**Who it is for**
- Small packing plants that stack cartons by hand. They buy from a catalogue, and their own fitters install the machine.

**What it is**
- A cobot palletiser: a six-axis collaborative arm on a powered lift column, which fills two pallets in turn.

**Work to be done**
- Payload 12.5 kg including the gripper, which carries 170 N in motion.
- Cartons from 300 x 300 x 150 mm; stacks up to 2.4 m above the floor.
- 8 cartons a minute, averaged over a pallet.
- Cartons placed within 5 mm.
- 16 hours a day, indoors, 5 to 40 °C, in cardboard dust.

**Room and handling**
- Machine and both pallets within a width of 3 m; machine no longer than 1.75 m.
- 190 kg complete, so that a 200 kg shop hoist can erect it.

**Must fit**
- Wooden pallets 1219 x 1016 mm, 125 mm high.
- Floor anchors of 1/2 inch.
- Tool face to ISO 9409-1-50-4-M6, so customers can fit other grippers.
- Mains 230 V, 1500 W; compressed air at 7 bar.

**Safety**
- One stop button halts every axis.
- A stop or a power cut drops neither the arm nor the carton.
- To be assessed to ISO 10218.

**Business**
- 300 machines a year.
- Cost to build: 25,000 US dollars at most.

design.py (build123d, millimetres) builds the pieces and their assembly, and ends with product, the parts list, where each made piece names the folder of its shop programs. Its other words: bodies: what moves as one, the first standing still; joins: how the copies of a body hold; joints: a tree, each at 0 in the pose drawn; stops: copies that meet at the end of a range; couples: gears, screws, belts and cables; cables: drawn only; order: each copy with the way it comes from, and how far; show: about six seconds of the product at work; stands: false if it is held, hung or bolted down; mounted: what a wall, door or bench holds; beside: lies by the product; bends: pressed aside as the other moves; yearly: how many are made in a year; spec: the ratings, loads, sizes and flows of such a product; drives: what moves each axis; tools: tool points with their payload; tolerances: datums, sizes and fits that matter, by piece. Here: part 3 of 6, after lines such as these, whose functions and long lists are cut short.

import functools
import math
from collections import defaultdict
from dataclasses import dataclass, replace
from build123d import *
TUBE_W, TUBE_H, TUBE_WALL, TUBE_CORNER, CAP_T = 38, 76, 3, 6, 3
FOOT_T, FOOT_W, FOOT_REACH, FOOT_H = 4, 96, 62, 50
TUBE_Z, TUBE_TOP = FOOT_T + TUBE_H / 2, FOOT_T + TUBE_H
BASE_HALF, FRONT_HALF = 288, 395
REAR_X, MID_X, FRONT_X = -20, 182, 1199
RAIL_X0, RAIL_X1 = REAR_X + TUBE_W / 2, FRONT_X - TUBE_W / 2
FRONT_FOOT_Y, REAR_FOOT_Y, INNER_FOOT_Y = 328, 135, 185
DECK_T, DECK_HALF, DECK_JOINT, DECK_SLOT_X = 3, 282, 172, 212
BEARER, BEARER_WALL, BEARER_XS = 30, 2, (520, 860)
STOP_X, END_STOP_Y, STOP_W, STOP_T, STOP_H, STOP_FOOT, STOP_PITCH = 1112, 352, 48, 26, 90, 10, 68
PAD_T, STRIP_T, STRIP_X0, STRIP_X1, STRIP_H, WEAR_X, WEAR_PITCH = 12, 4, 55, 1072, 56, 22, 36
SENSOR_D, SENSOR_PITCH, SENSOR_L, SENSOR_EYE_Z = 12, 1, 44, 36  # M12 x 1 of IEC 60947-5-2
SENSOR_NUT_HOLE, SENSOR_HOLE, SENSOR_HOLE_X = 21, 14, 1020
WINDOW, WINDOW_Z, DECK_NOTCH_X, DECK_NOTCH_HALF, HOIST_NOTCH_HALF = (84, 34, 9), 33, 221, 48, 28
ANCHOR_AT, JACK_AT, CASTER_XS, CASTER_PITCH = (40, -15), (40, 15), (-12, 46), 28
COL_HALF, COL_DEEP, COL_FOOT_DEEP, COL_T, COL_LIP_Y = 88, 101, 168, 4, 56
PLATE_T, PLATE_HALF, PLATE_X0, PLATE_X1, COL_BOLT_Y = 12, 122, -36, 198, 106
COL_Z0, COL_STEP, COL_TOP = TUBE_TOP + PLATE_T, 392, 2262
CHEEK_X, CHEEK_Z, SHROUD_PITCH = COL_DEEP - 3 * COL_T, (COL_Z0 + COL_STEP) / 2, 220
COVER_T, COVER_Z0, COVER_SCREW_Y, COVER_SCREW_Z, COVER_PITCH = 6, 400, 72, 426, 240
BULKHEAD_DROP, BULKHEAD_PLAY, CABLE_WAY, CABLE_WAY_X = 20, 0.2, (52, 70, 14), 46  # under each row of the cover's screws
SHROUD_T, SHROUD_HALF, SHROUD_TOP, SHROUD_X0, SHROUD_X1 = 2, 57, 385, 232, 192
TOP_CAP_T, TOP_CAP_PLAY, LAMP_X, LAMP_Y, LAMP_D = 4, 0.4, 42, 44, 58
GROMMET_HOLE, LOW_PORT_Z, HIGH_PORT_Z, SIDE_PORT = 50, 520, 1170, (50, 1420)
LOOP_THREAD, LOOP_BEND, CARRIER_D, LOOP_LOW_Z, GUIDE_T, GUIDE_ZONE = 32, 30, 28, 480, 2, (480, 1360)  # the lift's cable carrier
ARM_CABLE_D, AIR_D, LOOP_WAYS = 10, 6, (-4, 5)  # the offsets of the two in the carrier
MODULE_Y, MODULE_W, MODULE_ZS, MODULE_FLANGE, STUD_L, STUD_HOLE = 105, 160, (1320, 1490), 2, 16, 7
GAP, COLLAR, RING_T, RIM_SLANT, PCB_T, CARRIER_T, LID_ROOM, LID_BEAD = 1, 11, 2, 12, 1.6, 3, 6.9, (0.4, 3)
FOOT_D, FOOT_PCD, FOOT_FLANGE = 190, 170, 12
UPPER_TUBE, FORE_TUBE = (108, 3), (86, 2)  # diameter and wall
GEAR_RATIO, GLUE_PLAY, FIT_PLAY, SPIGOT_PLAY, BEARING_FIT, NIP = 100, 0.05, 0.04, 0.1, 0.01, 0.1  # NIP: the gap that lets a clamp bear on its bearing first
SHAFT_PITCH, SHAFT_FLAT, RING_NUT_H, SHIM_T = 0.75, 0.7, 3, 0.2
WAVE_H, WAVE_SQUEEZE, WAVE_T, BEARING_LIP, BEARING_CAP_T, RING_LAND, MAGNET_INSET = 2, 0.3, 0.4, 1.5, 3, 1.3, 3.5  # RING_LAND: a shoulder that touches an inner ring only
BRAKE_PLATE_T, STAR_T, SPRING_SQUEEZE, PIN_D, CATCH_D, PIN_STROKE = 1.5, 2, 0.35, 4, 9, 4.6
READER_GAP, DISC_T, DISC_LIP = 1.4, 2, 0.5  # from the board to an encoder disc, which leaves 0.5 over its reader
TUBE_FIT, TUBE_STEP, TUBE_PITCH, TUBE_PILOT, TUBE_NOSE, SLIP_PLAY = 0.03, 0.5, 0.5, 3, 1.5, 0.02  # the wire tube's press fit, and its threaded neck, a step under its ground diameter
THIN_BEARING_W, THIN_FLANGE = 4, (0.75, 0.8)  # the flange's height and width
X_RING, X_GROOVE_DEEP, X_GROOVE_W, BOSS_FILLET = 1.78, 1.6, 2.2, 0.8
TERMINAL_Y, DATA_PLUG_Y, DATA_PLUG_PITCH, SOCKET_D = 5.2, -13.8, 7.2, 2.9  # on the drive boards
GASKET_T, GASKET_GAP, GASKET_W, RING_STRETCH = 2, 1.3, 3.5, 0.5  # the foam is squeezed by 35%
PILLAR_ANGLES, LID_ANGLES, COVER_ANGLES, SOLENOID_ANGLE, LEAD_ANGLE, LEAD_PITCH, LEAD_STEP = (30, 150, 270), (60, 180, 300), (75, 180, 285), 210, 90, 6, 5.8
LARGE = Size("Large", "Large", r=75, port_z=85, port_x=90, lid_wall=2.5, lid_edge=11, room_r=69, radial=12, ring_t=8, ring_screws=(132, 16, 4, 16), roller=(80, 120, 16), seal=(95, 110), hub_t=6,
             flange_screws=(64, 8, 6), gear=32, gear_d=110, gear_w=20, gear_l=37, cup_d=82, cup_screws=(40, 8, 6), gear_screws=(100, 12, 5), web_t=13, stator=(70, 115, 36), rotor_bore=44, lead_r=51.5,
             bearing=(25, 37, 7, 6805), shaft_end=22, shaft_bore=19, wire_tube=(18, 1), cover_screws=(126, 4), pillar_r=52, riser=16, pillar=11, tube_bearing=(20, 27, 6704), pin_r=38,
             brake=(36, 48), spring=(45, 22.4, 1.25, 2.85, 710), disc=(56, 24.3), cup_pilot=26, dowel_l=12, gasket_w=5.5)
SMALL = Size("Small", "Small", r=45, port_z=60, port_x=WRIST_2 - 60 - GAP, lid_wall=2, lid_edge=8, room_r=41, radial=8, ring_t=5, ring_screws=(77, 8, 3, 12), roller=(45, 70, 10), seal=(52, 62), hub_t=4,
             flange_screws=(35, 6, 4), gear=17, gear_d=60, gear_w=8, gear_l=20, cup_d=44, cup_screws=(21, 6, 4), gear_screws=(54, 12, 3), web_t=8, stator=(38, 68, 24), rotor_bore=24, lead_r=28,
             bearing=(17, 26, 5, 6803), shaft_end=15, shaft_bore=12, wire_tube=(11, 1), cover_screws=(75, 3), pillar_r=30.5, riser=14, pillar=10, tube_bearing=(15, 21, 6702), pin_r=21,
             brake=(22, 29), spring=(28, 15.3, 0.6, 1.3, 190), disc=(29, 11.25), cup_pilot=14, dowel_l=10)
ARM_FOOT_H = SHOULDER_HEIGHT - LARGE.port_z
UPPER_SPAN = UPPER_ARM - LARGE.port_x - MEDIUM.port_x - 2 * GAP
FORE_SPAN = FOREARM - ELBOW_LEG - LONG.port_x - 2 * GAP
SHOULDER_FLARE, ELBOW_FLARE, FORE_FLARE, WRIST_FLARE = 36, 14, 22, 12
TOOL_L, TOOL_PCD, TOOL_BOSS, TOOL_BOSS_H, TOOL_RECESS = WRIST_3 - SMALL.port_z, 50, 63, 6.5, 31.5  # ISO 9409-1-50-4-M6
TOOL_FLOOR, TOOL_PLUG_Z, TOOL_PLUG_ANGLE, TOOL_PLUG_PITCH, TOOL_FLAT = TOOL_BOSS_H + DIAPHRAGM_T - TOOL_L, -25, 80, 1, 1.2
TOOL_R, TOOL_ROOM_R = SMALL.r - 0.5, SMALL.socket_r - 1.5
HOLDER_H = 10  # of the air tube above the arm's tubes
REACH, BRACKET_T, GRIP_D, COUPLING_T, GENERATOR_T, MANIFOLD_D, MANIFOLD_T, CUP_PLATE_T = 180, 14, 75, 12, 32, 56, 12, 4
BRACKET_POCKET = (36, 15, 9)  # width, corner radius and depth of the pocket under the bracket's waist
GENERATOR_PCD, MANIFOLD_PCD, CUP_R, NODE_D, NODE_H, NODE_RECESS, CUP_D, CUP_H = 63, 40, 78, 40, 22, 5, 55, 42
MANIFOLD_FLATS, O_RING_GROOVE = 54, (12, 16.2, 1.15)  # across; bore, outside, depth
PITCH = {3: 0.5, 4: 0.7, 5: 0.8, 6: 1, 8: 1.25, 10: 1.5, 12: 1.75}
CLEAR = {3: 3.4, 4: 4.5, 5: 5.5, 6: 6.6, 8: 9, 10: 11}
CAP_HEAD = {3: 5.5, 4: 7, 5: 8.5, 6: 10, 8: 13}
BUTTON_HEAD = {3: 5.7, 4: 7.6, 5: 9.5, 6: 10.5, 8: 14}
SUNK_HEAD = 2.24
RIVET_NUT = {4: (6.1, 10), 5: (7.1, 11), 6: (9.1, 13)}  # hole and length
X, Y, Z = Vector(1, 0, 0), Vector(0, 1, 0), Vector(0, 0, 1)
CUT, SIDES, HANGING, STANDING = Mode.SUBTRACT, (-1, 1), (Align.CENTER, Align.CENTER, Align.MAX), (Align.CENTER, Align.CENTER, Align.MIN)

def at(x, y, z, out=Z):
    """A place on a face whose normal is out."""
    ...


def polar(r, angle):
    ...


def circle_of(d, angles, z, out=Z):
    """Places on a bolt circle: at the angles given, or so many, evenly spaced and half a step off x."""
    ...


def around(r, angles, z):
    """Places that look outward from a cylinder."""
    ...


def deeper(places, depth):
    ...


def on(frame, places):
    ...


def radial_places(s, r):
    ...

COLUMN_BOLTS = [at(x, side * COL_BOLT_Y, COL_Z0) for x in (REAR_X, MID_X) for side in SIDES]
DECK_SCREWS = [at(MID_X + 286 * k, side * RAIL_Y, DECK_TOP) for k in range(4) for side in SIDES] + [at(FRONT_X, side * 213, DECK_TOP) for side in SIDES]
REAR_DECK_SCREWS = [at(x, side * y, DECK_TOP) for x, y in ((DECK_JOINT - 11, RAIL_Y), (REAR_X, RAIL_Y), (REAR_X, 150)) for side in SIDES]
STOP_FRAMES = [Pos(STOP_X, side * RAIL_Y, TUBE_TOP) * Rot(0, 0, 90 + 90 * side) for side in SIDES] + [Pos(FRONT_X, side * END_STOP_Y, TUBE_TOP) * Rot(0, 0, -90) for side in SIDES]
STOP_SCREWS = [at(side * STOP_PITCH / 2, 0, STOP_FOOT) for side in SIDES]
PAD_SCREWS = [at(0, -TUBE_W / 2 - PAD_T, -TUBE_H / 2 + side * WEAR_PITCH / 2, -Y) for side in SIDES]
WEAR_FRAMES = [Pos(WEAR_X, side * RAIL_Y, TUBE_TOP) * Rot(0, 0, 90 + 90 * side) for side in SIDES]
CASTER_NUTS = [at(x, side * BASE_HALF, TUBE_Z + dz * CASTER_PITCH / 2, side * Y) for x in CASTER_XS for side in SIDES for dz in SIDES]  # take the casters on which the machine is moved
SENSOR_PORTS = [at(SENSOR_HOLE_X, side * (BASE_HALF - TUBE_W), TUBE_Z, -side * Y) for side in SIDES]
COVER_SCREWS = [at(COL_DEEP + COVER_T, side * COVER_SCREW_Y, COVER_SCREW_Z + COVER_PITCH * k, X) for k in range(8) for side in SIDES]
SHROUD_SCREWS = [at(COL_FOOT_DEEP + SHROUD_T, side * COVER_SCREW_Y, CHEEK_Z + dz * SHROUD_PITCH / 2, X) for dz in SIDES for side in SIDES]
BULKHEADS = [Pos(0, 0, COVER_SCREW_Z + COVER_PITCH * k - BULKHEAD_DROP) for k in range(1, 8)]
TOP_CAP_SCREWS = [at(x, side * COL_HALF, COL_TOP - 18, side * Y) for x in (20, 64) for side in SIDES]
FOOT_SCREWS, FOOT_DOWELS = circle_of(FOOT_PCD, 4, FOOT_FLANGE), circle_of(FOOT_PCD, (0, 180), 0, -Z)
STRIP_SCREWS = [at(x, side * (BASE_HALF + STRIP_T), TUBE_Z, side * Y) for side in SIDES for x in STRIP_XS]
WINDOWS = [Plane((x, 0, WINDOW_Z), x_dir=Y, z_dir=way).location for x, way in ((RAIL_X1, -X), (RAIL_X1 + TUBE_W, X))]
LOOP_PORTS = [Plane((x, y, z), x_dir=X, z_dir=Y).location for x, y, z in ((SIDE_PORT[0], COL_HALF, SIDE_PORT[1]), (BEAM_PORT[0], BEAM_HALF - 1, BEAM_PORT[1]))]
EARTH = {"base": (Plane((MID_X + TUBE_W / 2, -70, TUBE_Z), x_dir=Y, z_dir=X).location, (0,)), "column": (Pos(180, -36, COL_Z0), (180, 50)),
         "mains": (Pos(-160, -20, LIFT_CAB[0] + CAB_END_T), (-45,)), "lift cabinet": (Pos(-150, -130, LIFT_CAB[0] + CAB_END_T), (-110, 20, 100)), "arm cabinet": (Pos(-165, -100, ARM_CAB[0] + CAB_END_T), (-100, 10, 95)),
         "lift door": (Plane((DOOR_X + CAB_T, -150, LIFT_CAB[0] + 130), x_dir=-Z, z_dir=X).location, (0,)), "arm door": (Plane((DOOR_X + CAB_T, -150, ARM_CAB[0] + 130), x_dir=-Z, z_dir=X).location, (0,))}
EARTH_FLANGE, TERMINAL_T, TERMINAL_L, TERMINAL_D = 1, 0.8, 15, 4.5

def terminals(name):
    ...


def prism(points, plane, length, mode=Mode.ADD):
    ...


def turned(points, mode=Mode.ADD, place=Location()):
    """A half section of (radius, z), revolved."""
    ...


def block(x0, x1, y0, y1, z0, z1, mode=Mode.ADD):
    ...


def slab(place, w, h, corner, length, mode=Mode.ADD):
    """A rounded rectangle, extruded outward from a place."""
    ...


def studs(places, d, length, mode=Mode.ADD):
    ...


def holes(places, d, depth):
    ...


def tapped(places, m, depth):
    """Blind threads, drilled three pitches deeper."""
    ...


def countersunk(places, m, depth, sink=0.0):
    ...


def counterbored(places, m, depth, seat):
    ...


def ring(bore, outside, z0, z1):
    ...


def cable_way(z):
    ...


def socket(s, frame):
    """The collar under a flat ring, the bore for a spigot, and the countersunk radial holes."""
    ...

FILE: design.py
def spigot(s, bore_r):
    r = s.socket_r - SPIGOT_PLAY / 2
    return [(bore_r, -GAP - 10, -0.5), (r, -GAP - 10, -0.6), (r, -GAP)]


def hub_dowels(s, z):
    return circle_of(s.flange_screws[0], (0, 180), z, -Z)


def make_output_flange(s):
    """Clamps the output bearing's inner ring against the hub; two dowels clock it, and share the torque with the screws.
    The recess clears only the screw heads, so the spigot hangs on 8.5 mm in the large joints, with 55 MPa at 330 N m."""
    bore, pilot, boss, top = s.wire_tube[0] / 2, (s.roller[0] - FIT_PLAY) / 2, s.seal[0] / 2, s.hub_z - NIP
    with BuildPart() as flange:
        turned([*spigot(s, s.flange_recess_r), (boss, -GAP, BOSS_FILLET), (boss, s.ring_t, -0.5), (pilot, s.ring_t), (pilot, top, -0.4), (bore, top), (bore, -4, -0.4), (s.flange_recess_r, -4, 1.5)])
        holes(circle_of(*s.flange_screws[:2], -4, -Z), CLEAR[s.flange_screws[2]], s.hub_z + 4)
        holes(hub_dowels(s, -4), s.flange_screws[2] + FIT_PLAY, s.hub_z + 4)
        tapped(radial_places(s, s.socket_r), 4, 8.5)
    return flange.part


def make_output_hub(s):
    """Sits in the output bearing, between the flexspline and the output flange. The wire tube is pressed in to the shoulder, whose mouth is rounded for the wires."""
    mouth, bore, seat, pilot = s.wire_tube[0] / 2 - s.wire_tube[1], (s.wire_tube[0] - TUBE_FIT) / 2, s.roller[0] / 2, (s.cup_pilot - FIT_PLAY / 2) / 2
    with BuildPart() as hub:
        turned([(bore, s.tube_z), (mouth, s.tube_z), (mouth, s.hub_z, 1.2), (seat, s.hub_z, -0.5), (seat, s.roller_top), (seat + 4, s.roller_top), (seat + 4, s.hub_top, -0.5), (pilot, s.hub_top), (pilot, s.hub_top + 3, -0.3), (bore, s.hub_top + 3, -0.3)])
        for d, count, m in (s.flange_screws, s.cup_screws):
            holes(circle_of(d, count, s.hub_top), m, s.hub_top - s.hub_z)
        holes(hub_dowels(s, s.hub_z), s.flange_screws[2], s.dowel_l / 2)
    return hub.part


def shaft_opening(s, play, z0, z1):
    """The hole with two flats that fits an end of the rotor shaft."""
    with BuildSketch(Plane.XY.offset(z0)) as opening:
        Circle((s.shaft_end + play) / 2)
        Rectangle(2 * s.shaft_end, s.shaft_end - 2 * SHAFT_FLAT + play, mode=Mode.INTERSECT)
    return opening.sketch, z1 - z0


def shaft_threads(s):
    """Where the thread of each end begins, and its length."""
    top = s.shaft_top - DISC_T - 0.3
    return (at(0, 0, s.shaft_low, -Z), RING_NUT_H + 1.2), (at(0, 0, top), top - s.clutch_z + 1)


def make_rotor_shaft(s):
    """Each end has two flats and a fine thread: the wave generator is below, the brake above, and over that a pilot for the encoder disc.
    An X-ring in the bore keeps the gear's grease from the brake."""
    bore, end, seat, magnets = s.shaft_bore / 2, s.shaft_end / 2, (s.bearing[0] + BEARING_FIT) / 2, (s.rotor_bore - GLUE_PLAY) / 2
    land, low, high, pilot_z = seat + RING_LAND, s.stator_z + MAGNET_INSET, s.stator_top - MAGNET_INSET, s.shaft_top - DISC_T
    with BuildPart() as shaft:
        turned([(bore, s.shaft_low), (end, s.shaft_low, -0.4), (end, s.gear_top - 1), (seat, s.gear_top - 1, -0.3), (seat, s.web_top), (land, s.web_top), (land, low - 2),
                (magnets + 1.5, low - 2), (magnets + 1.5, low), (magnets, low), (magnets, high, -0.5), (land, high), (land, s.rear_z), (seat, s.rear_z),
                (seat, s.step_z, -0.3), (end, s.step_z), (end, pilot_z - 0.8), (s.pilot_d / 2, pilot_z - 0.3), (s.pilot_d / 2, s.shaft_top, -0.2), (bore, s.shaft_top)])
        holes([Pos(0, 0, s.x_ring_z + X_GROOVE_W / 2)], s.wire_tube[0] + 2 * X_GROOVE_DEEP, X_GROOVE_W)
        for side in SIDES:
            for z0, z1 in ((s.shaft_low, s.gear_top - 1), (s.step_z, s.shaft_top)):
                block(-end, end, side * (end - SHAFT_FLAT), side * (end + 1), z0, z1, CUT)
    return shaft.part


def make_wire_tube(s):
    """Ground for its seat, the X-ring and the encoder hub, which is screwed down on its upper end."""
    r, bore, neck, nose = s.wire_tube[0] / 2, s.wire_tube[0] / 2 - s.wire_tube[1], s.neck_d / 2, s.carrier_z - TUBE_NOSE
    with BuildPart() as tube:
        turned([(bore, s.tube_z), (r, s.tube_z, -0.3), (r, s.neck_z - 0.5), (neck, s.neck_z), (neck, nose - 0.3), (neck - 0.3, nose), (neck - 0.3, s.carrier_z), (bore, s.carrier_z)])
    return tube.part


def spanner_holes(s):
    return circle_of(s.tube_bearing[0] + 5, (90, 270), s.disc_z + DISC_T + 2.5)


def make_encoder_hub(s):
    """One diameter carries the output encoder's disc and runs in the carrier plate's bearing, so the disc turns true within 0.03.
    The tube's end sets its gap to the reader. A pin spanner takes it off for service, and its rounded mouth keeps the wires off the tube's end."""
    r, mouth, journal, flange = s.wire_tube[0] / 2, s.wire_tube[0] / 2 - s.wire_tube[1], (s.tube_bearing[0] - BEARING_FIT) / 2, s.disc_z + DISC_T
    pilot, neck, core, thread_end = r + SLIP_PLAY / 2, s.neck_d / 2, (s.neck_d - TUBE_PITCH) / 2, s.carrier_z - TUBE_NOSE + 0.2
    with BuildPart() as hub:
        turned([(pilot, s.disc_z, -0.2), (journal, s.disc_z, -0.2), (journal, flange), (journal + 5, flange), (journal + 5, flange + 2.5), (journal, flange + 2.5), (journal, s.carrier_top, -0.3), (mouth, s.carrier_top, 1.2),
                (mouth, s.carrier_z), (core, s.carrier_z), (core, thread_end), (neck, thread_end), (neck, s.thread_z), (pilot, s.thread_z)])
        holes(spanner_holes(s), 2.5, 2.5)
    return hub.part


def lead_place(s):
    return at(*polar(s.lead_r, LEAD_ANGLE), s.cover_top)


def cap_screws(s, z):
    return circle_of(s.bearing[1] + 6, PILLAR_ANGLES, z)


def make_motor_cover(s):
    """Holds the rear rotor bearing, which locates the rotor both ways, and guides the brake pin."""
    ball, pilot, deep = s.bearing[1] / 2, s.stator[1] / 2, s.cover_top - s.cover_z
    with BuildPart() as cover:
        turned([(ball, s.cover_z, -0.4), (pilot, s.cover_z, -0.4), (pilot, s.ledge), (s.room_r - 0.3, s.ledge), (s.room_r - 0.3, s.cover_top, -0.5), (ball - BEARING_LIP, s.cover_top), (ball - BEARING_LIP, s.rear_top), (ball, s.rear_top)])
        holes(circle_of(s.cover_screws[0], COVER_ANGLES, s.cover_top), CLEAR[s.cover_screws[1]], s.cover_top - s.ledge)
        holes(circle_of(2 * s.pillar_r, PILLAR_ANGLES, s.cover_top), 3, deep)
        countersunk(cap_screws(s, s.cover_top), 3, deep)
        holes([lead_place(s)], 8.5, deep)
        holes([solenoid_place(s, s.cover_top)], PIN_D + 0.2, deep)
    return cover.part


def make_bearing_cap(s):
    """Clamps the rear bearing's outer ring against the motor cover's lip."""
    with BuildPart() as cap:
        ring(s.bearing[1] - 2 * BEARING_LIP, s.bearing[1] + 12, s.rear_z - BEARING_CAP_T, s.rear_z)
        holes(cap_screws(s, s.rear_z), 3, BEARING_CAP_T)
    return cap.part


def make_bearing_spacer(s):
    """Through it the brake's disc spring holds the rear bearing's inner ring on its shoulder, with 710, 490 or 190 N.
    At the torque caps the wave generator pulls that way with 330, 240 or 105 N."""
    with BuildPart() as spacer:
        ring(s.bearing[0] + FIT_PLAY + BEARING_FIT, s.bearing[0] + 2 * RING_LAND, s.rear_top, s.plate_z)
    return spacer.part


def make_brake_star(s):
    """Held between two plates by a disc spring, whose rim presses over the friction faces. With a friction of 0.2 it slips at 5.5, 3 or 0.9 N m;
    the stretched, loaded arm drives back 3, 1.7 or 0.55 N m through a gear without friction."""
    tip, root = s.star_r, s.star_r - 3
    arms = [p for k in range(6) for p in ((*polar(tip, 60 * k - 7), 0.5), (*polar(tip, 60 * k + 7), 0.5), (*polar(root, 60 * k + 8), 1), (*polar(root, 60 * k + 30), 4), (*polar(root, 60 * k + 52), 1))]
    with BuildPart() as star:
        prism(arms, Plane.XY.offset(s.star_z), STAR_T)
        holes([at(0, 0, s.star_z + STAR_T)], s.brake[0], STAR_T)
    return star.part


def make_brake_plate(s):
    with BuildPart() as plate:
        studs([Location()], s.brake[1], BRAKE_PLATE_T)
        extrude(*shaft_opening(s, 0.25, 0, BRAKE_PLATE_T), mode=CUT)
    return plate.part


def make_brake_centre(s):
    """Centres the star; it is thinner, so the plates press on the star alone."""
    with BuildPart() as centre:
        ring(s.shaft_end + 0.25, s.brake[0] - 0.25, s.star_z, s.star_z + BRAKE_PLATE_T)
    return centre.part


def solenoid_place(s, z):
    return at(*polar(s.pin_r, SOLENOID_ANGLE), z)


def make_carrier_plate(s):
    """Its bearing steadies the wire tube's upper end. The plate centres itself on the encoder hub before its screws are tightened."""
    with BuildPart() as plate:
        with BuildSketch(Plane.XY.offset(s.carrier_z)):
            Circle(s.pillar_r + 5)
            Circle((s.tube_bearing[1] - BEARING_FIT) / 2, mode=CUT)
            with Locations((s.terminal_x + 16, DATA_PLUG_Y / 2 + 2)):  # over the terminals and the data plugs
                RectangleRounded(47, 10 - DATA_PLUG_Y + 4, 3, mode=CUT)
            with PolarLocations(0.68 * s.pillar_r, 2, 105):
                SlotOverall(0.5 * s.pillar_r, 5, rotation=90, mode=CUT)
        extrude(amount=CARRIER_T)
        holes(circle_of(2 * s.pillar_r, PILLAR_ANGLES, s.carrier_top), CLEAR[3], CARRIER_T)
        holes(circle_of(2 * s.pillar_r, LID_ANGLES, s.carrier_top), 3, CARRIER_T)
        holes([solenoid_place(s, s.carrier_top)], 4, CARRIER_T)
    return plate.part


def make_drive_board(s):
    """The bare board, with a notch for the cables, a hole for the brake solenoid and three for the sockets of the phase plug."""
    with BuildPart() as board:
        with BuildSketch():
            Circle(s.board_r)
            with Locations((s.board_r, 0)):
                RectangleRounded(20, 16, 3, mode=CUT)
        extrude(amount=PCB_T)
        holes([at(0, 0, PCB_T)], s.wire_tube[0] + 2, PCB_T)
        holes([solenoid_place(s, PCB_T)], 12, PCB_T)
        holes(circle_of(2 * s.pillar_r, PILLAR_ANGLES, PCB_T), 3.2, PCB_T)
        holes([at(k * LEAD_PITCH, s.lead_pad_r, PCB_T) for k in (-1, 0, 1)], SOCKET_D, PCB_T)
        for side, d in ((1, 3.2), (-1, 4.3)):  # under the terminals' screws
            holes([at(s.terminal_x, side * TERMINAL_Y, PCB_T)], d, PCB_T)
    return board.part


def make_flat_ring(s):
    with BuildPart() as band:
        ring(2 * (s.collar_r - RING_STRETCH), 2 * (s.collar_r + RING_T), -GAP - COLLAR, -GAP)
    return band.part


def make_glide_ring(s):
    with BuildPart() as glide:
        ring(s.seal[0] + 2 * BOSS_FILLET + 0.2, 2 * s.collar_r + 2, -GAP, -0.2)
    return glide.part


def make_arm_foot():
    s, step = LARGE, ARM_FOOT_H - GAP - COLLAR
    with BuildPart() as foot:
        turned([(s.pocket_r, 0, -0.5), (FOOT_D / 2, 0, -0.5), (FOOT_D / 2, 9, 20), (s.r - 0.5, step), (s.r - 0.5, ARM_FOOT_H), (s.pocket_r, ARM_FOOT_H)])
        socket(s, Pos(0, 0, ARM_FOOT_H))
        holes(FOOT_SCREWS, CLEAR[8], FOOT_FLANGE)
        with BuildSketch(Plane.XY.offset(FOOT_FLANGE)):
            with PolarLocations(FOOT_PCD / 2 + 10, 4, 45):
                SlotCenterToCenter(20, 18)
        extrude(amount=ARM_FOOT_H, mode=CUT)
        holes(FOOT_DOWELS, 8 + FIT_PLAY, 9)
    return foot.part


def make_tube_end(s, tube, flare, stock=0.0):
    """A spigot that flares to an arm tube; its stub enters the tube and is welded round.
    Spigot, shoulder and radial threads of both ends are cut after welding, in one fixture, so the link's axes are parallel. With stock, as it is welded."""
    r, stub = tube[0] / 2, tube[0] / 2 - tube[1] - 0.2
    face, shoulder, seat = -GAP - 10 - stock, -GAP - stock, s.socket_r - SPIGOT_PLAY / 2 + stock
    front = [(s.recess_r, face), (seat, face), (seat, shoulder)] if stock else spigot(s, s.recess_r)
    curve = [(s.r - 1, 2, 2), (r + 0.2 * (s.r - 1 - r), 2 + 0.4 * flare, 0.8 * flare)] if s.r - 1 - r > 5 else [(s.r - 1, 2)]
    with BuildPart() as end:
        turned([*front, (s.r - 1, shoulder), *curve, (r, flare), (stub, flare), (stub, flare + 8, -0.8), (stub - 3, flare + 8), (stub - 3, 0.7 * flare), (s.recess_r, 1)])
        if not stock:
            tapped(radial_places(s, s.socket_r), 4, 8.5)
    return end.part


def make_upper_tube():
    with BuildPart() as tube:
        ring(UPPER_TUBE[0] - 2 * UPPER_TUBE[1], UPPER_TUBE[0], SHOULDER_FLARE, UPPER_SPAN - ELBOW_FLARE)
    return tube.part


def make_forearm_tube():
    with BuildPart() as tube:
        ring(FORE_TUBE[0] - 2 * FORE_TUBE[1], FORE_TUBE[0], FORE_FLARE, FORE_SPAN - WRIST_FLARE)
    return tube.part


TOOL_PLUG, = around(TOOL_R - TOOL_FLAT, [TOOL_PLUG_ANGLE], TOOL_PLUG_Z)
TOOL_THREADS, TOOL_DOWEL = circle_of(TOOL_PCD, 4, -TOOL_L, -Z), circle_of(TOOL_PCD, [90], -TOOL_L, -Z)


def make_tool_flange():
    """The boss hangs in a diaphragm, which is the force sensor's flexure: the carton's 20 N m strain it by 420 millionths, and 56 N m stress it to 95 MPa."""
    boss = TOOL_BOSS_H - TOOL_L
    with BuildPart() as flange:
        turned([(0, 6 - TOOL_L), (TOOL_RECESS / 2, 6 - TOOL_L), (TOOL_RECESS / 2, -TOOL_L, -0.5), (TOOL_BOSS / 2, -TOOL_L, -0.5), (TOOL_BOSS / 2, boss, 0.5), (TOOL_R, boss, 2), (TOOL_R, 0), (TOOL_ROOM_R, 0),
                (TOOL_ROOM_R, TOOL_FLOOR, 0.5), (0, TOOL_FLOOR)])
        socket(SMALL, Location())
        holes(TOOL_THREADS + TOOL_DOWEL, 6, TOOL_L + TOOL_FLOOR)
        studs([TOOL_PLUG], 16, 2 * TOOL_FLAT, CUT)
        holes([TOOL_PLUG], 8, 10)
    return flange.part


def make_force_sensor():
    """The board lies on the boss; three leads join it to the ring of gauges that is bonded on the diaphragm."""
    with BuildPart() as sensor:
        ring(12, 40, TOOL_FLOOR, TOOL_FLOOR + 8)
        ring(TOOL_BOSS - 1, 2 * TOOL_ROOM_R - 1.2, TOOL_FLOOR, TOOL_FLOOR + 0.5)
        for angle in (0, 120, 240):
            slab(Rot(0, 0, angle) * Pos(25.5, 0, TOOL_FLOOR), 14, 4, 0, 0.5)
    return sensor.part


def make_tube_holder(tube):
    """Sits on an arm tube that runs along y; the air tube slides in its eye."""
    with BuildPart() as holder:
        block(-12, 12, -10, 10, -3, 2)
        block(-2, 2, -5, 5, 0, HOLDER_H)
        studs([at(0, -5, HOLDER_H, Y)], AIR_D + 5, 10)
        holes([at(0, 5, HOLDER_H, Y)], AIR_D + 0.5, 10)
        holes([at(0, 10, -tube[0] / 2, Y)], tube[0], 20)
    return holder.part


# Bought parts of a joint

def make_stator(s):
    bore, outside, turns = s.stator[0] / 2, s.stator[1] / 2, 4
    with BuildPart() as stator:
        turned([(bore, s.stator_z + turns), (bore + 2, s.stator_z, 1), (outside, s.stator_z, -0.3), (outside, s.stator_top - turns), (outside - 2, s.stator_top - turns), (outside - 2, s.stator_top, 1.5),
                (bore + 2, s.stator_top, 1), (bore, s.stator_top - turns)])
    return stator.part


def make_ring(bore, outside, z0, z1):
    with BuildPart() as part:
        turned([(bore / 2, z0, -0.2), (outside / 2, z0), (outside / 2, z1), (bore / 2, z1)] if z1 - z0 > 1 else [(bore / 2, z0), (outside / 2, z0), (outside / 2, z1), (bore / 2, z1)])
    return part.part


def make_rotor(s):
    return make_ring(s.rotor_bore, s.stator[0] - 1, s.stator_z + MAGNET_INSET, s.stator_top - MAGNET_INSET)

def make_preload_washer(s):
    """A wave spring under the front bearing, whose outer ring slides. It is 1.5 higher when free, so 0.3 of tolerance changes its force by a fifth."""
    swing, outside = (WAVE_H + WAVE_SQUEEZE - WAVE_T) / 2, s.bearing[1] / 2 - 0.2

    def wave(r, z):
        return Edge.make_spline([Vector(*polar(r, 15 * k), z + swing * (1 - math.cos(math.radians(45 * k)))) for k in range(24)], periodic=True, parameters=list(range(25)))

    low = s.front_z - WAVE_H
    edges = [wave(outside - 2.2, low), wave(outside, low), wave(outside, low + WAVE_T), wave(outside - 2.2, low + WAVE_T)]
    with BuildPart() as washer:
        add(Solid(Shell([Face.make_surface_from_curves(edges[k - 1], edges[k]) for k in range(4)])).fix())
    return washer.part


def make_disc_spring(s):
    """At its free height, so that it reaches into the plate by its squeeze. The plates give 0.1, 0.03 and 0.02 of that."""
    outside, bore, t, high, _ = s.spring
    low = s.clutch_z - high
    with BuildPart() as spring:
        turned([(bore / 2, s.clutch_z - t), (outside / 2, low), (outside / 2, low + t), (bore / 2, s.clutch_z)])
    return spring.part


def make_x_ring(s):
    half, middle = X_RING / 2, (s.wire_tube[0] + X_GROOVE_DEEP) / 2
    lobes = [(middle + u * half, s.x_ring_z + v * half) for u, v in ((-1, -1), (0, -0.6), (1, -1), (0.6, 0), (1, 1), (0, 0.6), (-1, 1), (-0.6, 0))]
    with BuildPart() as x_ring:
        turned(lobes)
    return x_ring.part


def make_gear_nut(s):
    """Turned by a pin spanner. One holds the wave generator; a second sets the brake's disc spring, until the star slips at its torque."""
    outside = s.shaft_end + 7
    with BuildPart() as nut:
        ring(s.shaft_end, outside, 0, RING_NUT_H)
        holes(circle_of(outside, 4, RING_NUT_H), 2.5, RING_NUT_H)
    return nut.part


def make_motor_encoder(s):
    """Bonded on the shaft's pilot, with its lip on the shaft's end, 0.6 or more above the brake's nut.
    The poles of both discs are 1.5 mm wide or less, so at the other disc's reader, 3 mm further off, under 1% of their field is left."""
    bore, face = (s.pilot_d + SLIP_PLAY) / 2, s.shaft_top + DISC_LIP
    with BuildPart() as encoder:
        turned([(bore, s.shaft_top - DISC_T, -0.2), (s.disc[0] / 2, s.shaft_top - DISC_T), (s.disc[0] / 2, face), (s.shaft_bore / 2, face), (s.shaft_bore / 2, s.shaft_top), (bore, s.shaft_top)])
    return encoder.part


def make_phase_plug():
    """Stands in the motor cover and takes the stator's leads; the board's sockets go down over its pins."""
    neck, head = 4.5, 11.5
    with BuildPart() as plug:
        turned([(0, -6.5), ((8.5 - GLUE_PLAY) / 2, -6.5, -0.4), ((8.5 - GLUE_PLAY) / 2, 0), (5.2, 0), (5.2, neck), (0, neck)])
        slab(Pos(0, LEAD_STEP / 2 - 1, neck), 2 * LEAD_PITCH + 5, LEAD_STEP + 7, 2, head - neck)
        studs([Pos(k * LEAD_PITCH, LEAD_STEP, head) for k in (-1, 0, 1)], 2, 6.5)
        holes([at(0, 0, -6.5, -Z)], 6.5, 6.5 + neck)
    return plug.part


def make_bush(bore, outside, length):
    """A headed bush that keeps wires off the edge of a hole."""
    with BuildPart() as bush:
        turned([(bore / 2, -length), (outside / 2, -length), (outside / 2, 0), (outside / 2 + 1.2, 0), (outside / 2 + 1.2, 0.8), (bore / 2, 0.8, 0.7)])
    return bush.part


def make_cable_bush(s):
    return make_bush(s.wire_tube[0] - 2 * s.wire_tube[1], s.wire_tube[0] - GLUE_PLAY, s.hub_z + 4 - NIP)


def make_output_encoder(s):
    return make_ring(s.tube_bearing[0] + SLIP_PLAY, s.disc[0], s.disc_z, s.disc_z + DISC_T)


def make_bearing_race(bore, outside, width, outer):
    """One ring of a rolling bearing, with the track between them."""
    split_r, play = bore / 2 + 0.16 * (outside - bore), 0.05 if outer else 0
    track = [(split_r + play, 0), (split_r + play, 0.3 * width), (split_r + play + 0.15 * width, width / 2), (split_r + play, 0.7 * width), (split_r + play, width)]
    edge = outside / 2 if outer else bore / 2
    with BuildPart() as race:
        turned([*track, (edge, width, -0.3), (edge, 0, -0.3)])
    return race.part


def make_tube_race(s, outer):
    """The outer ring's flange lies under the carrier plate."""
    (bore, outside, _), (high, wide) = s.tube_bearing, THIN_FLANGE
    plain = make_bearing_race(bore, outside, THIN_BEARING_W, outer)
    with BuildPart() as race:
        add(plain)
        if outer:
            ring(outside - 1, outside + 2 * high, 0, wide)
    return race.part


def make_roller_race(s, outer):
    bore, outside, width = s.roller
    middle, way, edge = (bore + outside) / 4, 1 if outer else -1, (outside if outer else bore) / 2
    track = [(middle + way, 0), (middle + way, 2), (middle + way * 0.03, 2), (middle + way * 0.03 + width / 4, width / 2), (middle + way * 0.03, width - 2), (middle + way, width - 2), (middle + way, width)]
    with BuildPart() as race:
        turned([*track, (edge, width, -0.5), (edge, 0, -0.5)], place=Pos(0, 0, s.ring_t))
    return race.part


def make_shaft_seal(s):
    bore, outside, top = s.seal[0] / 2 - 0.2, s.seal[1] / 2 + 0.15, s.ring_t - 0.3
    with BuildPart() as seal:
        turned([(outside, 0.3), (outside, top), (outside - 1.2, top), (outside - 1.2, 1.3), (bore + 1.8, 1.3), (bore + 1.2, top - 0.7), (bore, top - 1.2), (bore + 1, 0.3)])
    return seal.part


def make_circular_spline(s):
    with BuildPart() as spline:
        turned([(s.cup_d / 2 + 0.1, s.gear_z), (s.gear_d / 2, s.gear_z), (s.gear_d / 2, s.gear_top, -0.4), (s.cup_d / 2 + 0.1, s.gear_top)])
        holes(circle_of(*s.gear_screws[:2], s.gear_top), CLEAR[s.gear_screws[2]], s.gear_w)
    return spline.part


def cup_boss(s):
    return s.cup_screws[0] + CAP_HEAD[s.cup_screws[2]] + 2


def make_friction_shim(s):
    """Under the flexspline: with a friction of 0.5 its screws hold three times the peak torque."""
    with BuildPart() as shim:
        ring(s.cup_pilot + 0.4, cup_boss(s), s.hub_top, s.cup_z)
        holes(circle_of(*s.cup_screws[:2], s.cup_z), CLEAR[s.cup_screws[2]], SHIM_T)
    return shim.part


def make_flexspline(s):
    d, count, m = s.cup_screws
    bore, boss, cup, z = s.cup_pilot / 2, cup_boss(s) / 2, s.cup_d / 2, s.cup_z
    with BuildPart() as spline:
        turned([(bore, z), (boss, z), (boss, z + 1), (cup, z + 1, 1.4), (cup, s.gear_top - 0.5), (cup - 0.6, s.gear_top - 0.5), (cup - 0.6, z + 1.6, 0.8), (boss, z + 1.6), (boss, z + 4), (bore, z + 4)])
        holes(circle_of(d, count, z + 4), CLEAR[m], 4)
    return spline.part


def make_wave_generator(s):
    r, top = s.cup_d / 2 - 0.7, s.gear_top - 1
    with BuildPart() as generator:
        turned([(0, s.generator_z), (r - 6, s.generator_z), (r - 6, s.gear_z + 1), (r, s.gear_z + 1, -0.4), (r, top), (0, top)])
        extrude(*shaft_opening(s, FIT_PLAY, s.generator_z, top), mode=CUT)
    return generator.part


def make_brake_solenoid(s):
    nose = s.cover_top + PIN_STROKE + 4 - s.carrier_z
    with BuildPart() as solenoid:
        turned([(0, nose + 11), (2.55, nose + 11), (2.55, nose), (5.5, nose, -0.5), (5.5, 0), (2, 0), (2, 4, -0.3), (0, 4)])
    return solenoid.part


def make_brake_pin():
    """Drawn up by the solenoid. Without current its spring drops the collar between the star's arms; the stem stays guided in the motor cover."""
    low, high = PIN_STROKE, PIN_STROKE + 4
    with BuildPart() as pin:
        turned([(0, -1.7), (PIN_D / 2, -1.7, -0.3), (PIN_D / 2, low), (CATCH_D / 2, low, -0.3), (CATCH_D / 2, high), (2.5, high), (2.5, high + 10.5), (0, high + 10.5)])
    return pin.part


def make_pillar(length):
    with BuildPart() as pillar:
        with BuildSketch():
            RegularPolygon(2.5, 6, major_radius=False)
        extrude(amount=length)
        studs([at(0, 0, 0, -Z)], 3, 6)
        holes([at(0, 0, length)], 3, 6)
    return pillar.part


def make_panel_plug(m, bore, stem):
    with BuildPart() as plug:
        turned([(bore / 2, -stem), (m / 2, -stem), (m / 2, 0), (m / 2 + 1.5, 0), (m / 2 + 1.5, 3), (m / 2 + 0.5, 3), (m / 2 + 0.5, 12, -0.5), (bore / 2, 12)])
    return plug.part


# Gripper: a reach bracket, a venturi generator and four bellows cups

TOOL_SCREWS = circle_of(TOOL_PCD, 4, -BRACKET_T, -Z)
COUPLING_SCREWS = on(Pos(REACH, 0, 0), circle_of(TOOL_PCD, 4, 0))
GENERATOR_ANGLES, PORT_ANGLES, CUP_ANGLES = (70, 110, 250, 290), (0, 90, 180, 270), (45, 135, 225, 315)
GENERATOR_INLET, MANIFOLD_PORTS = (50, 0), around(MANIFOLD_FLATS / 2, PORT_ANGLES, -MANIFOLD_T / 2)


def make_reach_bracket():
    with BuildPart() as bracket:
        with BuildSketch():
            with Locations((0, 0), (REACH, 0)):
                Circle(GRIP_D / 2)
            with Locations((REACH / 2, 0)):
                Rectangle(REACH, 50)
            fillet([v for v in vertices() if abs(abs(v.Y) - 25) < 0.01], 80)
            with Locations(*[(REACH / 2 + 22 * (k - 1.5), 0) for k in range(4)]):
                SlotOverall(38, 11, rotation=55, mode=CUT)
        extrude(amount=-BRACKET_T)
        slab(Pos(REACH / 2, 0, -BRACKET_T), REACH - GRIP_D - 1, *BRACKET_POCKET, CUT)
        studs([Location()], TOOL_RECESS - FIT_PLAY, 3)
        holes([at(0, 0, 3)], 26, BRACKET_T + 3)
        holes([at(REACH, 0, 0)], 35, BRACKET_T)
        for x, angles in ((0, (180, 270)), (REACH, (0, 90, 270))):  # lightening pockets
            for angle in angles:
                slab(Pos(x, 0, -BRACKET_T) * Rot(0, 0, angle) * Pos(27, 0, 0), 14, 23, 6.5, BRACKET_T - 2.5, CUT)
        counterbored(TOOL_SCREWS + COUPLING_SCREWS, 6, BRACKET_T, 7)
        holes(circle_of(TOOL_PCD, [90], 0), 6 + FIT_PLAY, 7)
    return bracket.part


def make_tool_coupling():
    with BuildPart() as coupling:
        turned([(19, 0, -0.5), (GRIP_D / 2, 0, -1), (GRIP_D / 2, -COUPLING_T, -1), (19, -COUPLING_T, -0.5)])
        holes(circle_of(TOOL_PCD, 4, 0), 6, COUPLING_T)
        holes(circle_of(GENERATOR_PCD, GENERATOR_ANGLES, 0), 5, COUPLING_T)
    return coupling.part


def make_vacuum_generator():
    with BuildPart() as generator:
        turned([(0, 0), (GRIP_D / 2, 0, -1), (GRIP_D / 2, -GENERATOR_T, -2), (0, -GENERATOR_T)])
        slab(Pos(42, 0, 2 - GENERATOR_T), 40, 42, 12, GENERATOR_T - 4)
        counterbored(circle_of(GENERATOR_PCD, GENERATOR_ANGLES, -GENERATOR_T, -Z), 5, GENERATOR_T, 12)
        holes(circle_of(MANIFOLD_PCD, CUP_ANGLES, -GENERATOR_T, -Z), 5, 12)
        holes([at(0, 0, -GENERATOR_T, -Z)], 8, 20)
        holes([at(*GENERATOR_INLET, -2)], 5, 14)
        holes([at(GENERATOR_INLET[0] + 2, 0, -14, X)], 4, 90)
    return generator.part


def make_manifold():
    """Each port's sealing ring bears on a flat; the O-ring's groove has an inner wall, against which the vacuum draws it."""
    bore, outside, deep = O_RING_GROOVE
    with BuildPart() as manifold:
        turned([(0, 2.5 - MANIFOLD_T), (4, 2.5 - MANIFOLD_T), (4, 0), (MANIFOLD_D / 2, 0, -1), (MANIFOLD_D / 2, -MANIFOLD_T, -1), (0, -MANIFOLD_T)])
        turned([(bore / 2, 0), (outside / 2, 0), (outside / 2, -deep), (bore / 2, -deep)], CUT)
        slab(Location(), MANIFOLD_FLATS, MANIFOLD_FLATS, 0, -MANIFOLD_T, Mode.INTERSECT)
        holes(circle_of(MANIFOLD_PCD, CUP_ANGLES, 0), CLEAR[5], MANIFOLD_T)
        holes(MANIFOLD_PORTS, 5, 7)
        holes(MANIFOLD_PORTS, 5 - PITCH[5], MANIFOLD_FLATS / 2 - 3)
    return manifold.part


def make_cup_plate():
    with BuildPart() as plate:
        with BuildSketch():
            for angle in CUP_ANGLES[:2]:
                SlotCenterToCenter(2 * CUP_R + 8, 28, rotation=angle)
            fillet([v for v in vertices() if Vector(v).length < 30], 36)
            with PolarLocations(CUP_R - 10, 4, CUP_ANGLES[0]):
                SlotCenterToCenter(28, 10.5, mode=CUT)
        extrude(amount=-CUP_PLATE_T)
        holes(circle_of(MANIFOLD_PCD, CUP_ANGLES, 0), CLEAR[5], CUP_PLATE_T)
    return plate.part


def make_air_node():
    """Two of these, on a nipple, clamp an arm of the cup plate."""
    with BuildPart() as node:
        turned([(5, NODE_RECESS), (12, NODE_RECESS), (12, 0), (NODE_D / 2, 0, -1), (NODE_D / 2, 4, 2), (9, 19), (9, NODE_H, -1), (5, NODE_H)])
    return node.part


def make_suction_cup():
    r = CUP_D / 2
    with BuildPart() as cup:
        turned([(4, -10), (8, -10), (8, -14), (r, -CUP_H + 13, 1), (r - 9, -CUP_H + 8), (r, -CUP_H), (r - 2, -CUP_H), (r - 12, -CUP_H + 8), (r - 5, -CUP_H + 13), (4, -16)])
    return cup.part


def make_cup_fitting():
    with BuildPart() as fitting:
        with BuildSketch():
            RegularPolygon(8, 6, major_radius=False)
        extrude(amount=-10)
        studs([Location()], 10, 7)
        holes([at(0, 0, 7)], 6, 17)
    return fitting.part


def make_elbow_fitting(m, tube):
    with BuildPart() as fitting:
        turned([(0, -5), (m / 2, -5), (m / 2, 0), (m / 2 + 2, 0), (m / 2 + 2, 4), (4.5, 4), (4.5, 16, 2), (0, 16)])
        studs([at(0, 0, 10, X)], 8.4, 16)
        holes([at(0, 0, -5, -Z)], m / 2 + 0.5, 16)
        holes([at(16, 0, 10, X)], tube, 16)
    return fitting.part


def make_straight_fitting():
    with BuildPart() as fitting:
        turned([(1.5, -5), (2.5, -5), (2.5, 0), (5, 0), (5, 13, -1), (3, 13), (3, 4), (1.5, 4)])
    return fitting.part


def make_o_ring(bore, cord):
    with BuildPart() as o_ring:
        Torus((bore + cord) / 2, cord / 2)
    return o_ring.part


# Standard parts

@functools.cache
def make_screw(kind, m, length):
    with BuildPart() as screw:
        shank = [(0, -length), (m / 2, -length, -0.1 * m)]
        if kind == "Cap":
            turned([*shank, (m / 2, 0), (CAP_HEAD[m] / 2, 0), (CAP_HEAD[m] / 2, m, -0.1 * m), (0, m)])
        elif kind == "Button":
            turned([*shank, (m / 2, 0), (BUTTON_HEAD[m] / 2, 0), (BUTTON_HEAD[m] / 2, 0.1 * m), (0.7 * m, 0.38 * m), (0.4 * m, 0.55 * m), (0, 0.55 * m)])
        elif kind == "Sunk":
            turned([*shank, (m / 2, -(SUNK_HEAD - 1) * m / 2), (SUNK_HEAD * m / 2, 0), (0, 0)])
        else:
            turned([*shank, (m / 2, 0), (0, 0)])
        top = {"Cap": m, "Button": 0.55 * m}.get(kind, 0)
        with BuildSketch(Plane.XY.offset(top)):
            RegularPolygon((0.8 if kind == "Hex" else 0.25) * m, 6, major_radius=False)
        extrude(amount=0.64 * m) if kind == "Hex" else extrude(amount=-0.35 * m, mode=CUT)
    return screw.part


def make_dowel(d, length):
    with BuildPart() as dowel:
        turned([(0, 0), (d / 2, 0, -0.1 * d), (d / 2, length, -0.1 * d), (0, length)])
    return dowel.part


# Where each copy stands, what it moves with, and the order in which it goes on
# Every screw, ring nut and threaded hub of the lift, the arm and the gripper goes in with medium threadlocker. The motor encoders' retaining compound lets a puller take them off.

STEEL, SHEET, ALUMINIUM, PROFILE, BLACK, GREY, BRIGHT, BLUE = "mild steel S235", "steel DC01", "aluminium 6061-T6", "aluminium 6063-T6", "#232426 paint", "#7c7b80 paint", "aluminium", "#b4dcf0 plastic"
STANDARDS = {"Cap": "ISO4762", "Button": "ISO7380", "Sunk": "ISO10642", "Hex": "ISO4017", "Set": "ISO4026"}
HERE = Location()
PIECES, PLACES, BODIES, JOINS, JOINTS, STOPS, COUPLES, DRIVES = {}, defaultdict(list), defaultdict(list, frame=[]), [], [], [], [], []


def made(name, material, finish, **more):
    PIECES[name] = {"folder": name.lower().replace(" ", "_"), "material": material, "finish": finish, **more}
    return name


def bought(name, what, grams=None, finish=None, **more):
    PIECES[name] = {word: value for word, value in dict(bought=what, grams=grams, finish=finish, **more).items() if value}
    return name


def thread(male, d, place, length, pitch=None):
    """A thread that runs into the work from a place."""
    return {"male": male, "d": d, "pitch": pitch or PITCH[d], "from": list(place.position), "to": list((place * Pos(0, 0, -length)).position)}


def axis_of(place):
    return Plane(place).z_dir


def copy(piece, place=HERE, body="frame"):
    PLACES[piece].append(place)
    BODIES[body].append(name := f"{piece}-{len(PLACES[piece])}")
    return name


def join(how, first, *others):
    JOINS.extend([first, other, how] for other in others)


def hinge(name, frame, fixed, moving, **more):
    JOINTS.append({"name": name, "type": "hinge", "on": fixed, "moves": moving, "at": list(frame.position), "axis": list(axis_of(frame)), **more})


def slide(name, frame, fixed, moving, **more):
    hinge(name, frame, fixed, moving, type="slide", **more)


class Order(list):
    """Steps of assembly, of the product or of a group that is built aside."""

    def __init__(self, body="frame"):
        super().__init__()
        self.body = body

    def step(self, names, way=None, travel=60):
        self.append({"put": names} | ({"from": [round(c, 6) for c in way], "travel": travel} if way else {}))

    def put(self, piece, place=HERE, way=None, travel=60, body=None, **joins):
        """One copy; joins as in weld=[copies]."""
        name = copy(piece, place, body or self.body)
        self.step([name], way, travel)
        for how, others in joins.items():
            join(how, name, *others)
        return name

    def each(self, piece, places, travel=30, body=None, **joins):
        """Copies that each come along their own z."""
        batches = defaultdict(list)
        for place in places:
            batches[tuple(round(c, 6) + 0.0 for c in axis_of(place))].append(copy(piece, place, body or self.body))
        for way, batch in batches.items():
            self.step(batch, way, travel)
        names = [name for batch in batches.values() for name in batch]
        for how, others in joins.items():
            for name in names:
                join(how, name, *others)
        return names

    def screws(self, kind, m, length, places, body=None, travel=0):
        piece = bought(f"{kind} screw M{m}x{length}", f"{STANDARDS[kind]} M{m}x{length}", finish=None if kind == "Cap" else "zinc steel")
        return self.each(piece, places, travel or length + 2, body)

    def rivet_nuts(self, m, places, wall):
        """wall gives the copy that a place lies on."""
        piece = bought(f"Rivet nut M{m}", f"steel rivet nut M{m} with a flush head", m - 2.5, "zinc steel", threads=[thread(False, m, HERE, RIVET_NUT[m][1])])
        for name in self.each(piece, places, 20):
            join("crimp", name, wall(PLACES[piece][int(name.rsplit("-")[-1]) - 1].position))

    def earth(self, name, weldment):
        """A stud that is masked when its weldment is coated."""
        stud, angles = EARTH[name]
        self.each(bought("Earth stud", "flanged earth stud M5 x 12, welded", 2.3, "copper", material=STEEL, threads=[thread(True, 5, Pos(0, 0, 12), 12 - EARTH_FLANGE)]), [stud], 14, weld=[weldment])
        for place in terminals(name):
            self.each(bought("Ring terminal", "serrated ring terminal M5 for 2.5 mm2", 1, "brass"), [place], 14)
        self.each(bought("Earth nut", "ISO4032 M5", finish="zinc steel"), [stud * Pos(0, 0, EARTH_FLANGE + len(angles) * TERMINAL_T)], 14)

    def gland(self, piece, place, wall, nut, *way_in):
        self.each(piece, [place])
        self.put(nut, place * Pos(0, 0, -wall) * Rot(180, 0, 0))
        self.by_way_of(*way_in)

    def by_way_of(self, *moves):
        """The last step takes several straight moves, from its place outward."""
        self[-1] = {"put": self[-1]["put"], "path": [list(move) for move in moves]}

    def group(self, name, order, way, travel):
        self.append({"group": name, "steps": list(order)})
        self.step([f"@{name}"], way, travel)


HOIST_RING = bought("Hoist ring", "swivel hoist ring M10, 500 kg", 210, "blackened steel", threads=[thread(True, 10, HERE, 17)])
BRIGHT_RING = bought("Lifting eye", "stainless swivel hoist ring M10, 500 kg", 210, "chrome", threads=[thread(True, 10, HERE, 17)])
GROMMET = bought("Grommet", f"rubber grommet for a {GROMMET_HOLE} mm hole in {COL_T} mm sheet", 9, "black rubber", material="rubber EPDM")
LOCK_NUT = bought("Lock nut", "lock nut M20 x 1.5", 4, "black plastic", material="PA6", threads=[thread(False, 20, Pos(0, 0, 5), 5, 1.5)])
SMALL_NUT = bought("Small lock nut", "lock nut M12 x 1.5", 1, "black plastic", material="PA6", threads=[thread(False, 12, Pos(0, 0, 5), 5, 1.5)])
LOOP_NUT = bought("Elbow nut", "lock nut M32 x 1.5", 7, "black plastic", material="PA6", threads=[thread(False, LOOP_THREAD, Pos(0, 0, 5), 5, 1.5)])
LOOP_ELBOW = bought("Carrier elbow", f"elbow fitting M32 with strain relief, for a round cable carrier of {CARRIER_D}", 60, "black plastic", material="PA6", threads=[thread(True, LOOP_THREAD, HERE, 10, 1.5)])
M20_STEM = [thread(True, 20, HERE, 12, 1.5)]


def small_gland(name, m, d):
    return bought(name, f"cable gland M{m} for {d} mm", m // 2, "black plastic", material="PA6", threads=[thread(True, m, HERE, 10, 1.5)])


def weld_studs(order, places, wall):
    order.each(bought("Weld stud", f"weld stud ISO 13918 M5 x {STUD_L}", 2.5, "copper", material=STEEL, threads=[thread(True, 5, Pos(0, 0, STUD_L), STUD_L - 1)]), places, weld=[wall])


def flange_nuts(order, places):
    order.each(bought("Flange nut", "serrated flange nut DIN 6923 M5", 1.8, "zinc steel", threads=[thread(False, 5, Pos(0, 0, 5), 5)]), places, 220)


def clip(order, d, points, out, wall):
    piece = bought(f"Cable clip {d}", f"self-adhesive cable clip for {d} mm", 2, "white plastic", material="PA6")
    order.each(piece, [Plane(point, x_dir=Y.cross(out), z_dir=out).location for point in points], 20, glue=[wall])


def entry_plate(order, name, way, wall):
    order.put(bought(name, "round cable entry plate for a 50 mm hole, IP65, with strain relief", 20, "black rubber", material="TPE"), HERE, way, 30, snap=[wall])


def edge_grommet(name, opening):
    return bought(name, f"rubber edge grommet for an opening of {opening[0]} x {opening[1]}", 4, "black rubber", material="rubber EPDM")


def build_base(order):
    rear = order.put(made("Rear tube", STEEL, BLACK))
    rails = [order.put(made(name, STEEL, BLACK), HERE, side * Y, weld=[rear]) for side, name in zip(SIDES, ("Right rail", "Left rail"))]
    middle = order.put(made("Middle tube", STEEL, BLACK), HERE, Z, 90, weld=rails)
    front = order.put(made("Front tube", STEEL, BLACK), HERE, X, weld=rails)
    order.each(made("Deck bearer", STEEL, BLACK), [Pos(x, 0, TUBE_TOP - BEARER / 2) for x in BEARER_XS], 50, weld=rails)
    for name, tube, x, half in (("Rear tube cap", rear, REAR_X, BASE_HALF), ("Tube cap", front, FRONT_X, FRONT_HALF)):
        order.each(made(name, STEEL, BLACK), [Plane((x, side * (half - CAP_T), TUBE_Z), x_dir=X, z_dir=side * Y).location for side in SIDES], weld=[tube])
    for tube, x, ys in ((rear, REAR_X, (-COL_BOLT_Y, COL_BOLT_Y)), (middle, MID_X, (-COL_BOLT_Y, COL_BOLT_Y)), (front, FRONT_X, (0,))):
        order.each(made("Threaded boss", STEEL, BLACK), [Pos(x, y, TUBE_TOP) for y in ys], weld=[tube])
    for tube, x, y, way in ((rear, REAR_X, REAR_FOOT_Y, -1), (middle, MID_X, INNER_FOOT_Y, 1), (front, FRONT_X, FRONT_FOOT_Y, 1)):
        for side in SIDES:
            place = Pos(x + way * TUBE_W / 2, side * y, 0) * Rot(0, 0, 90 - 90 * way)
            foot = order.put(made("Anchor foot", STEEL, BLACK), place, way * X, weld=[tube])
            order.each(bought("Jacking nut", "weld nut M12", 14, BLACK, material=STEEL, threads=[thread(False, 12, Pos(0, 0, 10), 10)]), [place * Pos(*JACK_AT, FOOT_T)], weld=[foot])
    order.earth("base", middle)

    def tube_at(point):
        return rear if point.X < RAIL_X0 else front if point.X > RAIL_X1 - 1 else rails[point.Y > 0]

    stop_screws, pad_screws = [p for frame in STOP_FRAMES for p in on(frame, STOP_SCREWS)], [p for frame in STOP_FRAMES + WEAR_FRAMES for p in on(frame, PAD_SCREWS)]
    order.rivet_nuts(4, deeper(STRIP_SCREWS, STRIP_T), tube_at)
    order.rivet_nuts(5, deeper(DECK_SCREWS + REAR_DECK_SCREWS, DECK_T), tube_at)
    order.rivet_nuts(6, deeper(stop_screws, STOP_FOOT) + deeper(pad_screws, PAD_T), tube_at)
    order.rivet_nuts(6, CASTER_NUTS, lambda point: rails[point.Y > 0] if point.X > RAIL_X0 else f"Rear tube cap-{1 + (point.Y > 0)}")
    order.each(edge_grommet("Window grommet", WINDOW), WINDOWS, snap=[front])
    grommet = bought("Small grommet", f"rubber grommet for a {SENSOR_HOLE} mm hole in 3 mm sheet", 1, "black rubber", material="rubber EPDM")
    for rail, place in zip(rails, SENSOR_PORTS):
        order.each(grommet, [place], snap=[rail])
    order.each(made("Rubbing strip", "aluminium 5052-H32", BRIGHT), [Plane(((STRIP_X0 + STRIP_X1) / 2, side * BASE_HALF, TUBE_Z), x_dir=X, z_dir=side * Y).location for side in SIDES])
    order.screws("Sunk", 4, 10, STRIP_SCREWS)
    sensor = bought("Pallet sensor", "side-looking photoelectric sensor M12 x 1, 24 V, 50 mm range", 25, "black plastic", threads=[thread(True, SENSOR_D, Pos(0, 0, SENSOR_L), SENSOR_L + 6, SENSOR_PITCH)])
    nut = bought("Sensor nut", "lock nut M12 x 1", 5, "chrome", threads=[thread(False, SENSOR_D, Pos(0, 0, 5), 5, SENSOR_PITCH)])
    for k, frame in enumerate(STOP_FRAMES):
        stop = Order()
        stop.put(made("Pallet stop", "acetal (POM)", "black plastic"), frame)
        stop.put(sensor, frame, -Z, 55)
        stop.put(nut, frame * Rot(180, 0, 0), -Z, 20)
        order.group(f"stop {k + 1}", stop, Z, 30)
    order.each(bought("Washer M6", "ISO7089 M6"), stop_screws)
    order.screws("Button", 6, 20, deeper(stop_screws, -1.6))
    for name, frames in (("Wear pad", STOP_FRAMES), ("Wear block", WEAR_FRAMES)):
        for frame in frames:
            order.put(made(name, ALUMINIUM, BRIGHT), frame, -Plane(frame).y_dir, 20)
    order.screws("Sunk", 6, 20, pad_screws)
    order.put(HOIST_RING, Pos(FRONT_X, 0, TUBE_TOP), Z, 30)


def build_deck(order):
    """The covers go on over the laid cables, once the base is levelled and anchored."""
    deck = Order()
    sheet = deck.put(made("Deck", STEEL, BLACK))
    deck.put(bought("Edge guard", "rubber edge guard for 3 mm sheet", 2, "black rubber", material="rubber EPDM"), Pos(DECK_NOTCH_X, 0, TUBE_TOP), -X, 40, glue=[sheet])
    order.group("deck", deck, Z, 110)
    for side in SIDES:
        order.put(made("Rear deck", STEEL, BLACK), Pos(0, 0, TUBE_TOP + DECK_T / 2) * Rot(90 - 90 * side, 0, 0), Z)
    order.screws("Button", 5, 10, DECK_SCREWS + REAR_DECK_SCREWS)
    order.put(made("Shroud", SHEET, BLACK), HERE, X, 100)
    order.screws("Button", 5, 10, SHROUD_SCREWS)

def build_column(order):
    mast = Order()
    plate = mast.put(made("Foot plate", STEEL, BLACK))
    column = mast.put(made("Column", STEEL, BLACK), HERE, Z, weld=[plate])
    cheeks = [mast.put(made("Foot cheek", STEEL, BLACK), Pos(0, 0, CHEEK_Z) * Rot(90 - 90 * side, 0, 0), X, weld=[column, plate]) for side in SIDES]
    walls = [mast.put(made("Ledge", STEEL, BLACK), HERE, X, COL_FOOT_DEEP + 10, weld=[column, *cheeks])]
    walls += [mast.put(made("Bulkhead", STEEL, BLACK), place, Z, COL_TOP + 10 - place.position.Z, weld=[column]) for place in BULKHEADS]
    mast.put(made("Cabinet plate", STEEL, BLACK), HERE, -X, weld=[column])
    mast.put(made("Carrier guide", STEEL, BLACK), HERE, Y, weld=[column])
    mast.earth("column", plate)
    mast.rivet_nuts(6, deeper(COVER_SCREWS, COVER_T), lambda point: column)
    mast.rivet_nuts(5, deeper(SHROUD_SCREWS, SHROUD_T), lambda point: cheeks[point.Y > 0])
    for wall, z in zip(walls, [COL_STEP] + [place.position.Z for place in BULKHEADS]):
        mast.put(edge_grommet("Bulkhead grommet", CABLE_WAY), cable_way(z), snap=[wall])
        mast.by_way_of(Z * 10, X * COL_DEEP)
    mast.each(GROMMET, [at(0, 0, z, -X) for z in (LOW_PORT_Z, HIGH_PORT_Z)], snap=[column])
    mast.gland(LOOP_ELBOW, LOOP_PORTS[0], COL_T, LOOP_NUT, Y * -60, X * 120)
    cap, lamp = Order(), "signal lamp 24 V 2 W, M20 stem"
    top = cap.put(made("Column cap", STEEL, BLACK))
    cap.rivet_nuts(5, deeper(TOP_CAP_SCREWS, COL_T + TOP_CAP_PLAY), lambda point: top)
    for place in (Pos(LAMP_X, side * LAMP_Y, COL_TOP) for side in SIDES):
        cap.step([copy(bought("Lamp base", lamp, 60, "black plastic", threads=M20_STEM), place), copy(bought("Lamp dome", lamp, 30, "white plastic"), place)], Z, 30)
        cap.put(LOCK_NUT, place * Pos(0, 0, -TOP_CAP_T - 5), -Z, 30)
    mast.group("cap", cap, Z, 40)
    mast.screws("Button", 5, 10, TOP_CAP_SCREWS)
    order.group("column", mast, Z, 120)
    order.each(bought("Washer M10", "ISO7089 M10"), COLUMN_BOLTS)
    order.screws("Hex", 10, 30, deeper(COLUMN_BOLTS, -2))


def bearing_pair(name, what, place, bodies, grams=(None, None)):
    """The outer and the inner ring of one bearing."""
    return [copy(bought(f"{name} {race}", what, weight, "steel"), place, body) for race, body, weight in zip(("outer", "inner"), bodies, grams)]
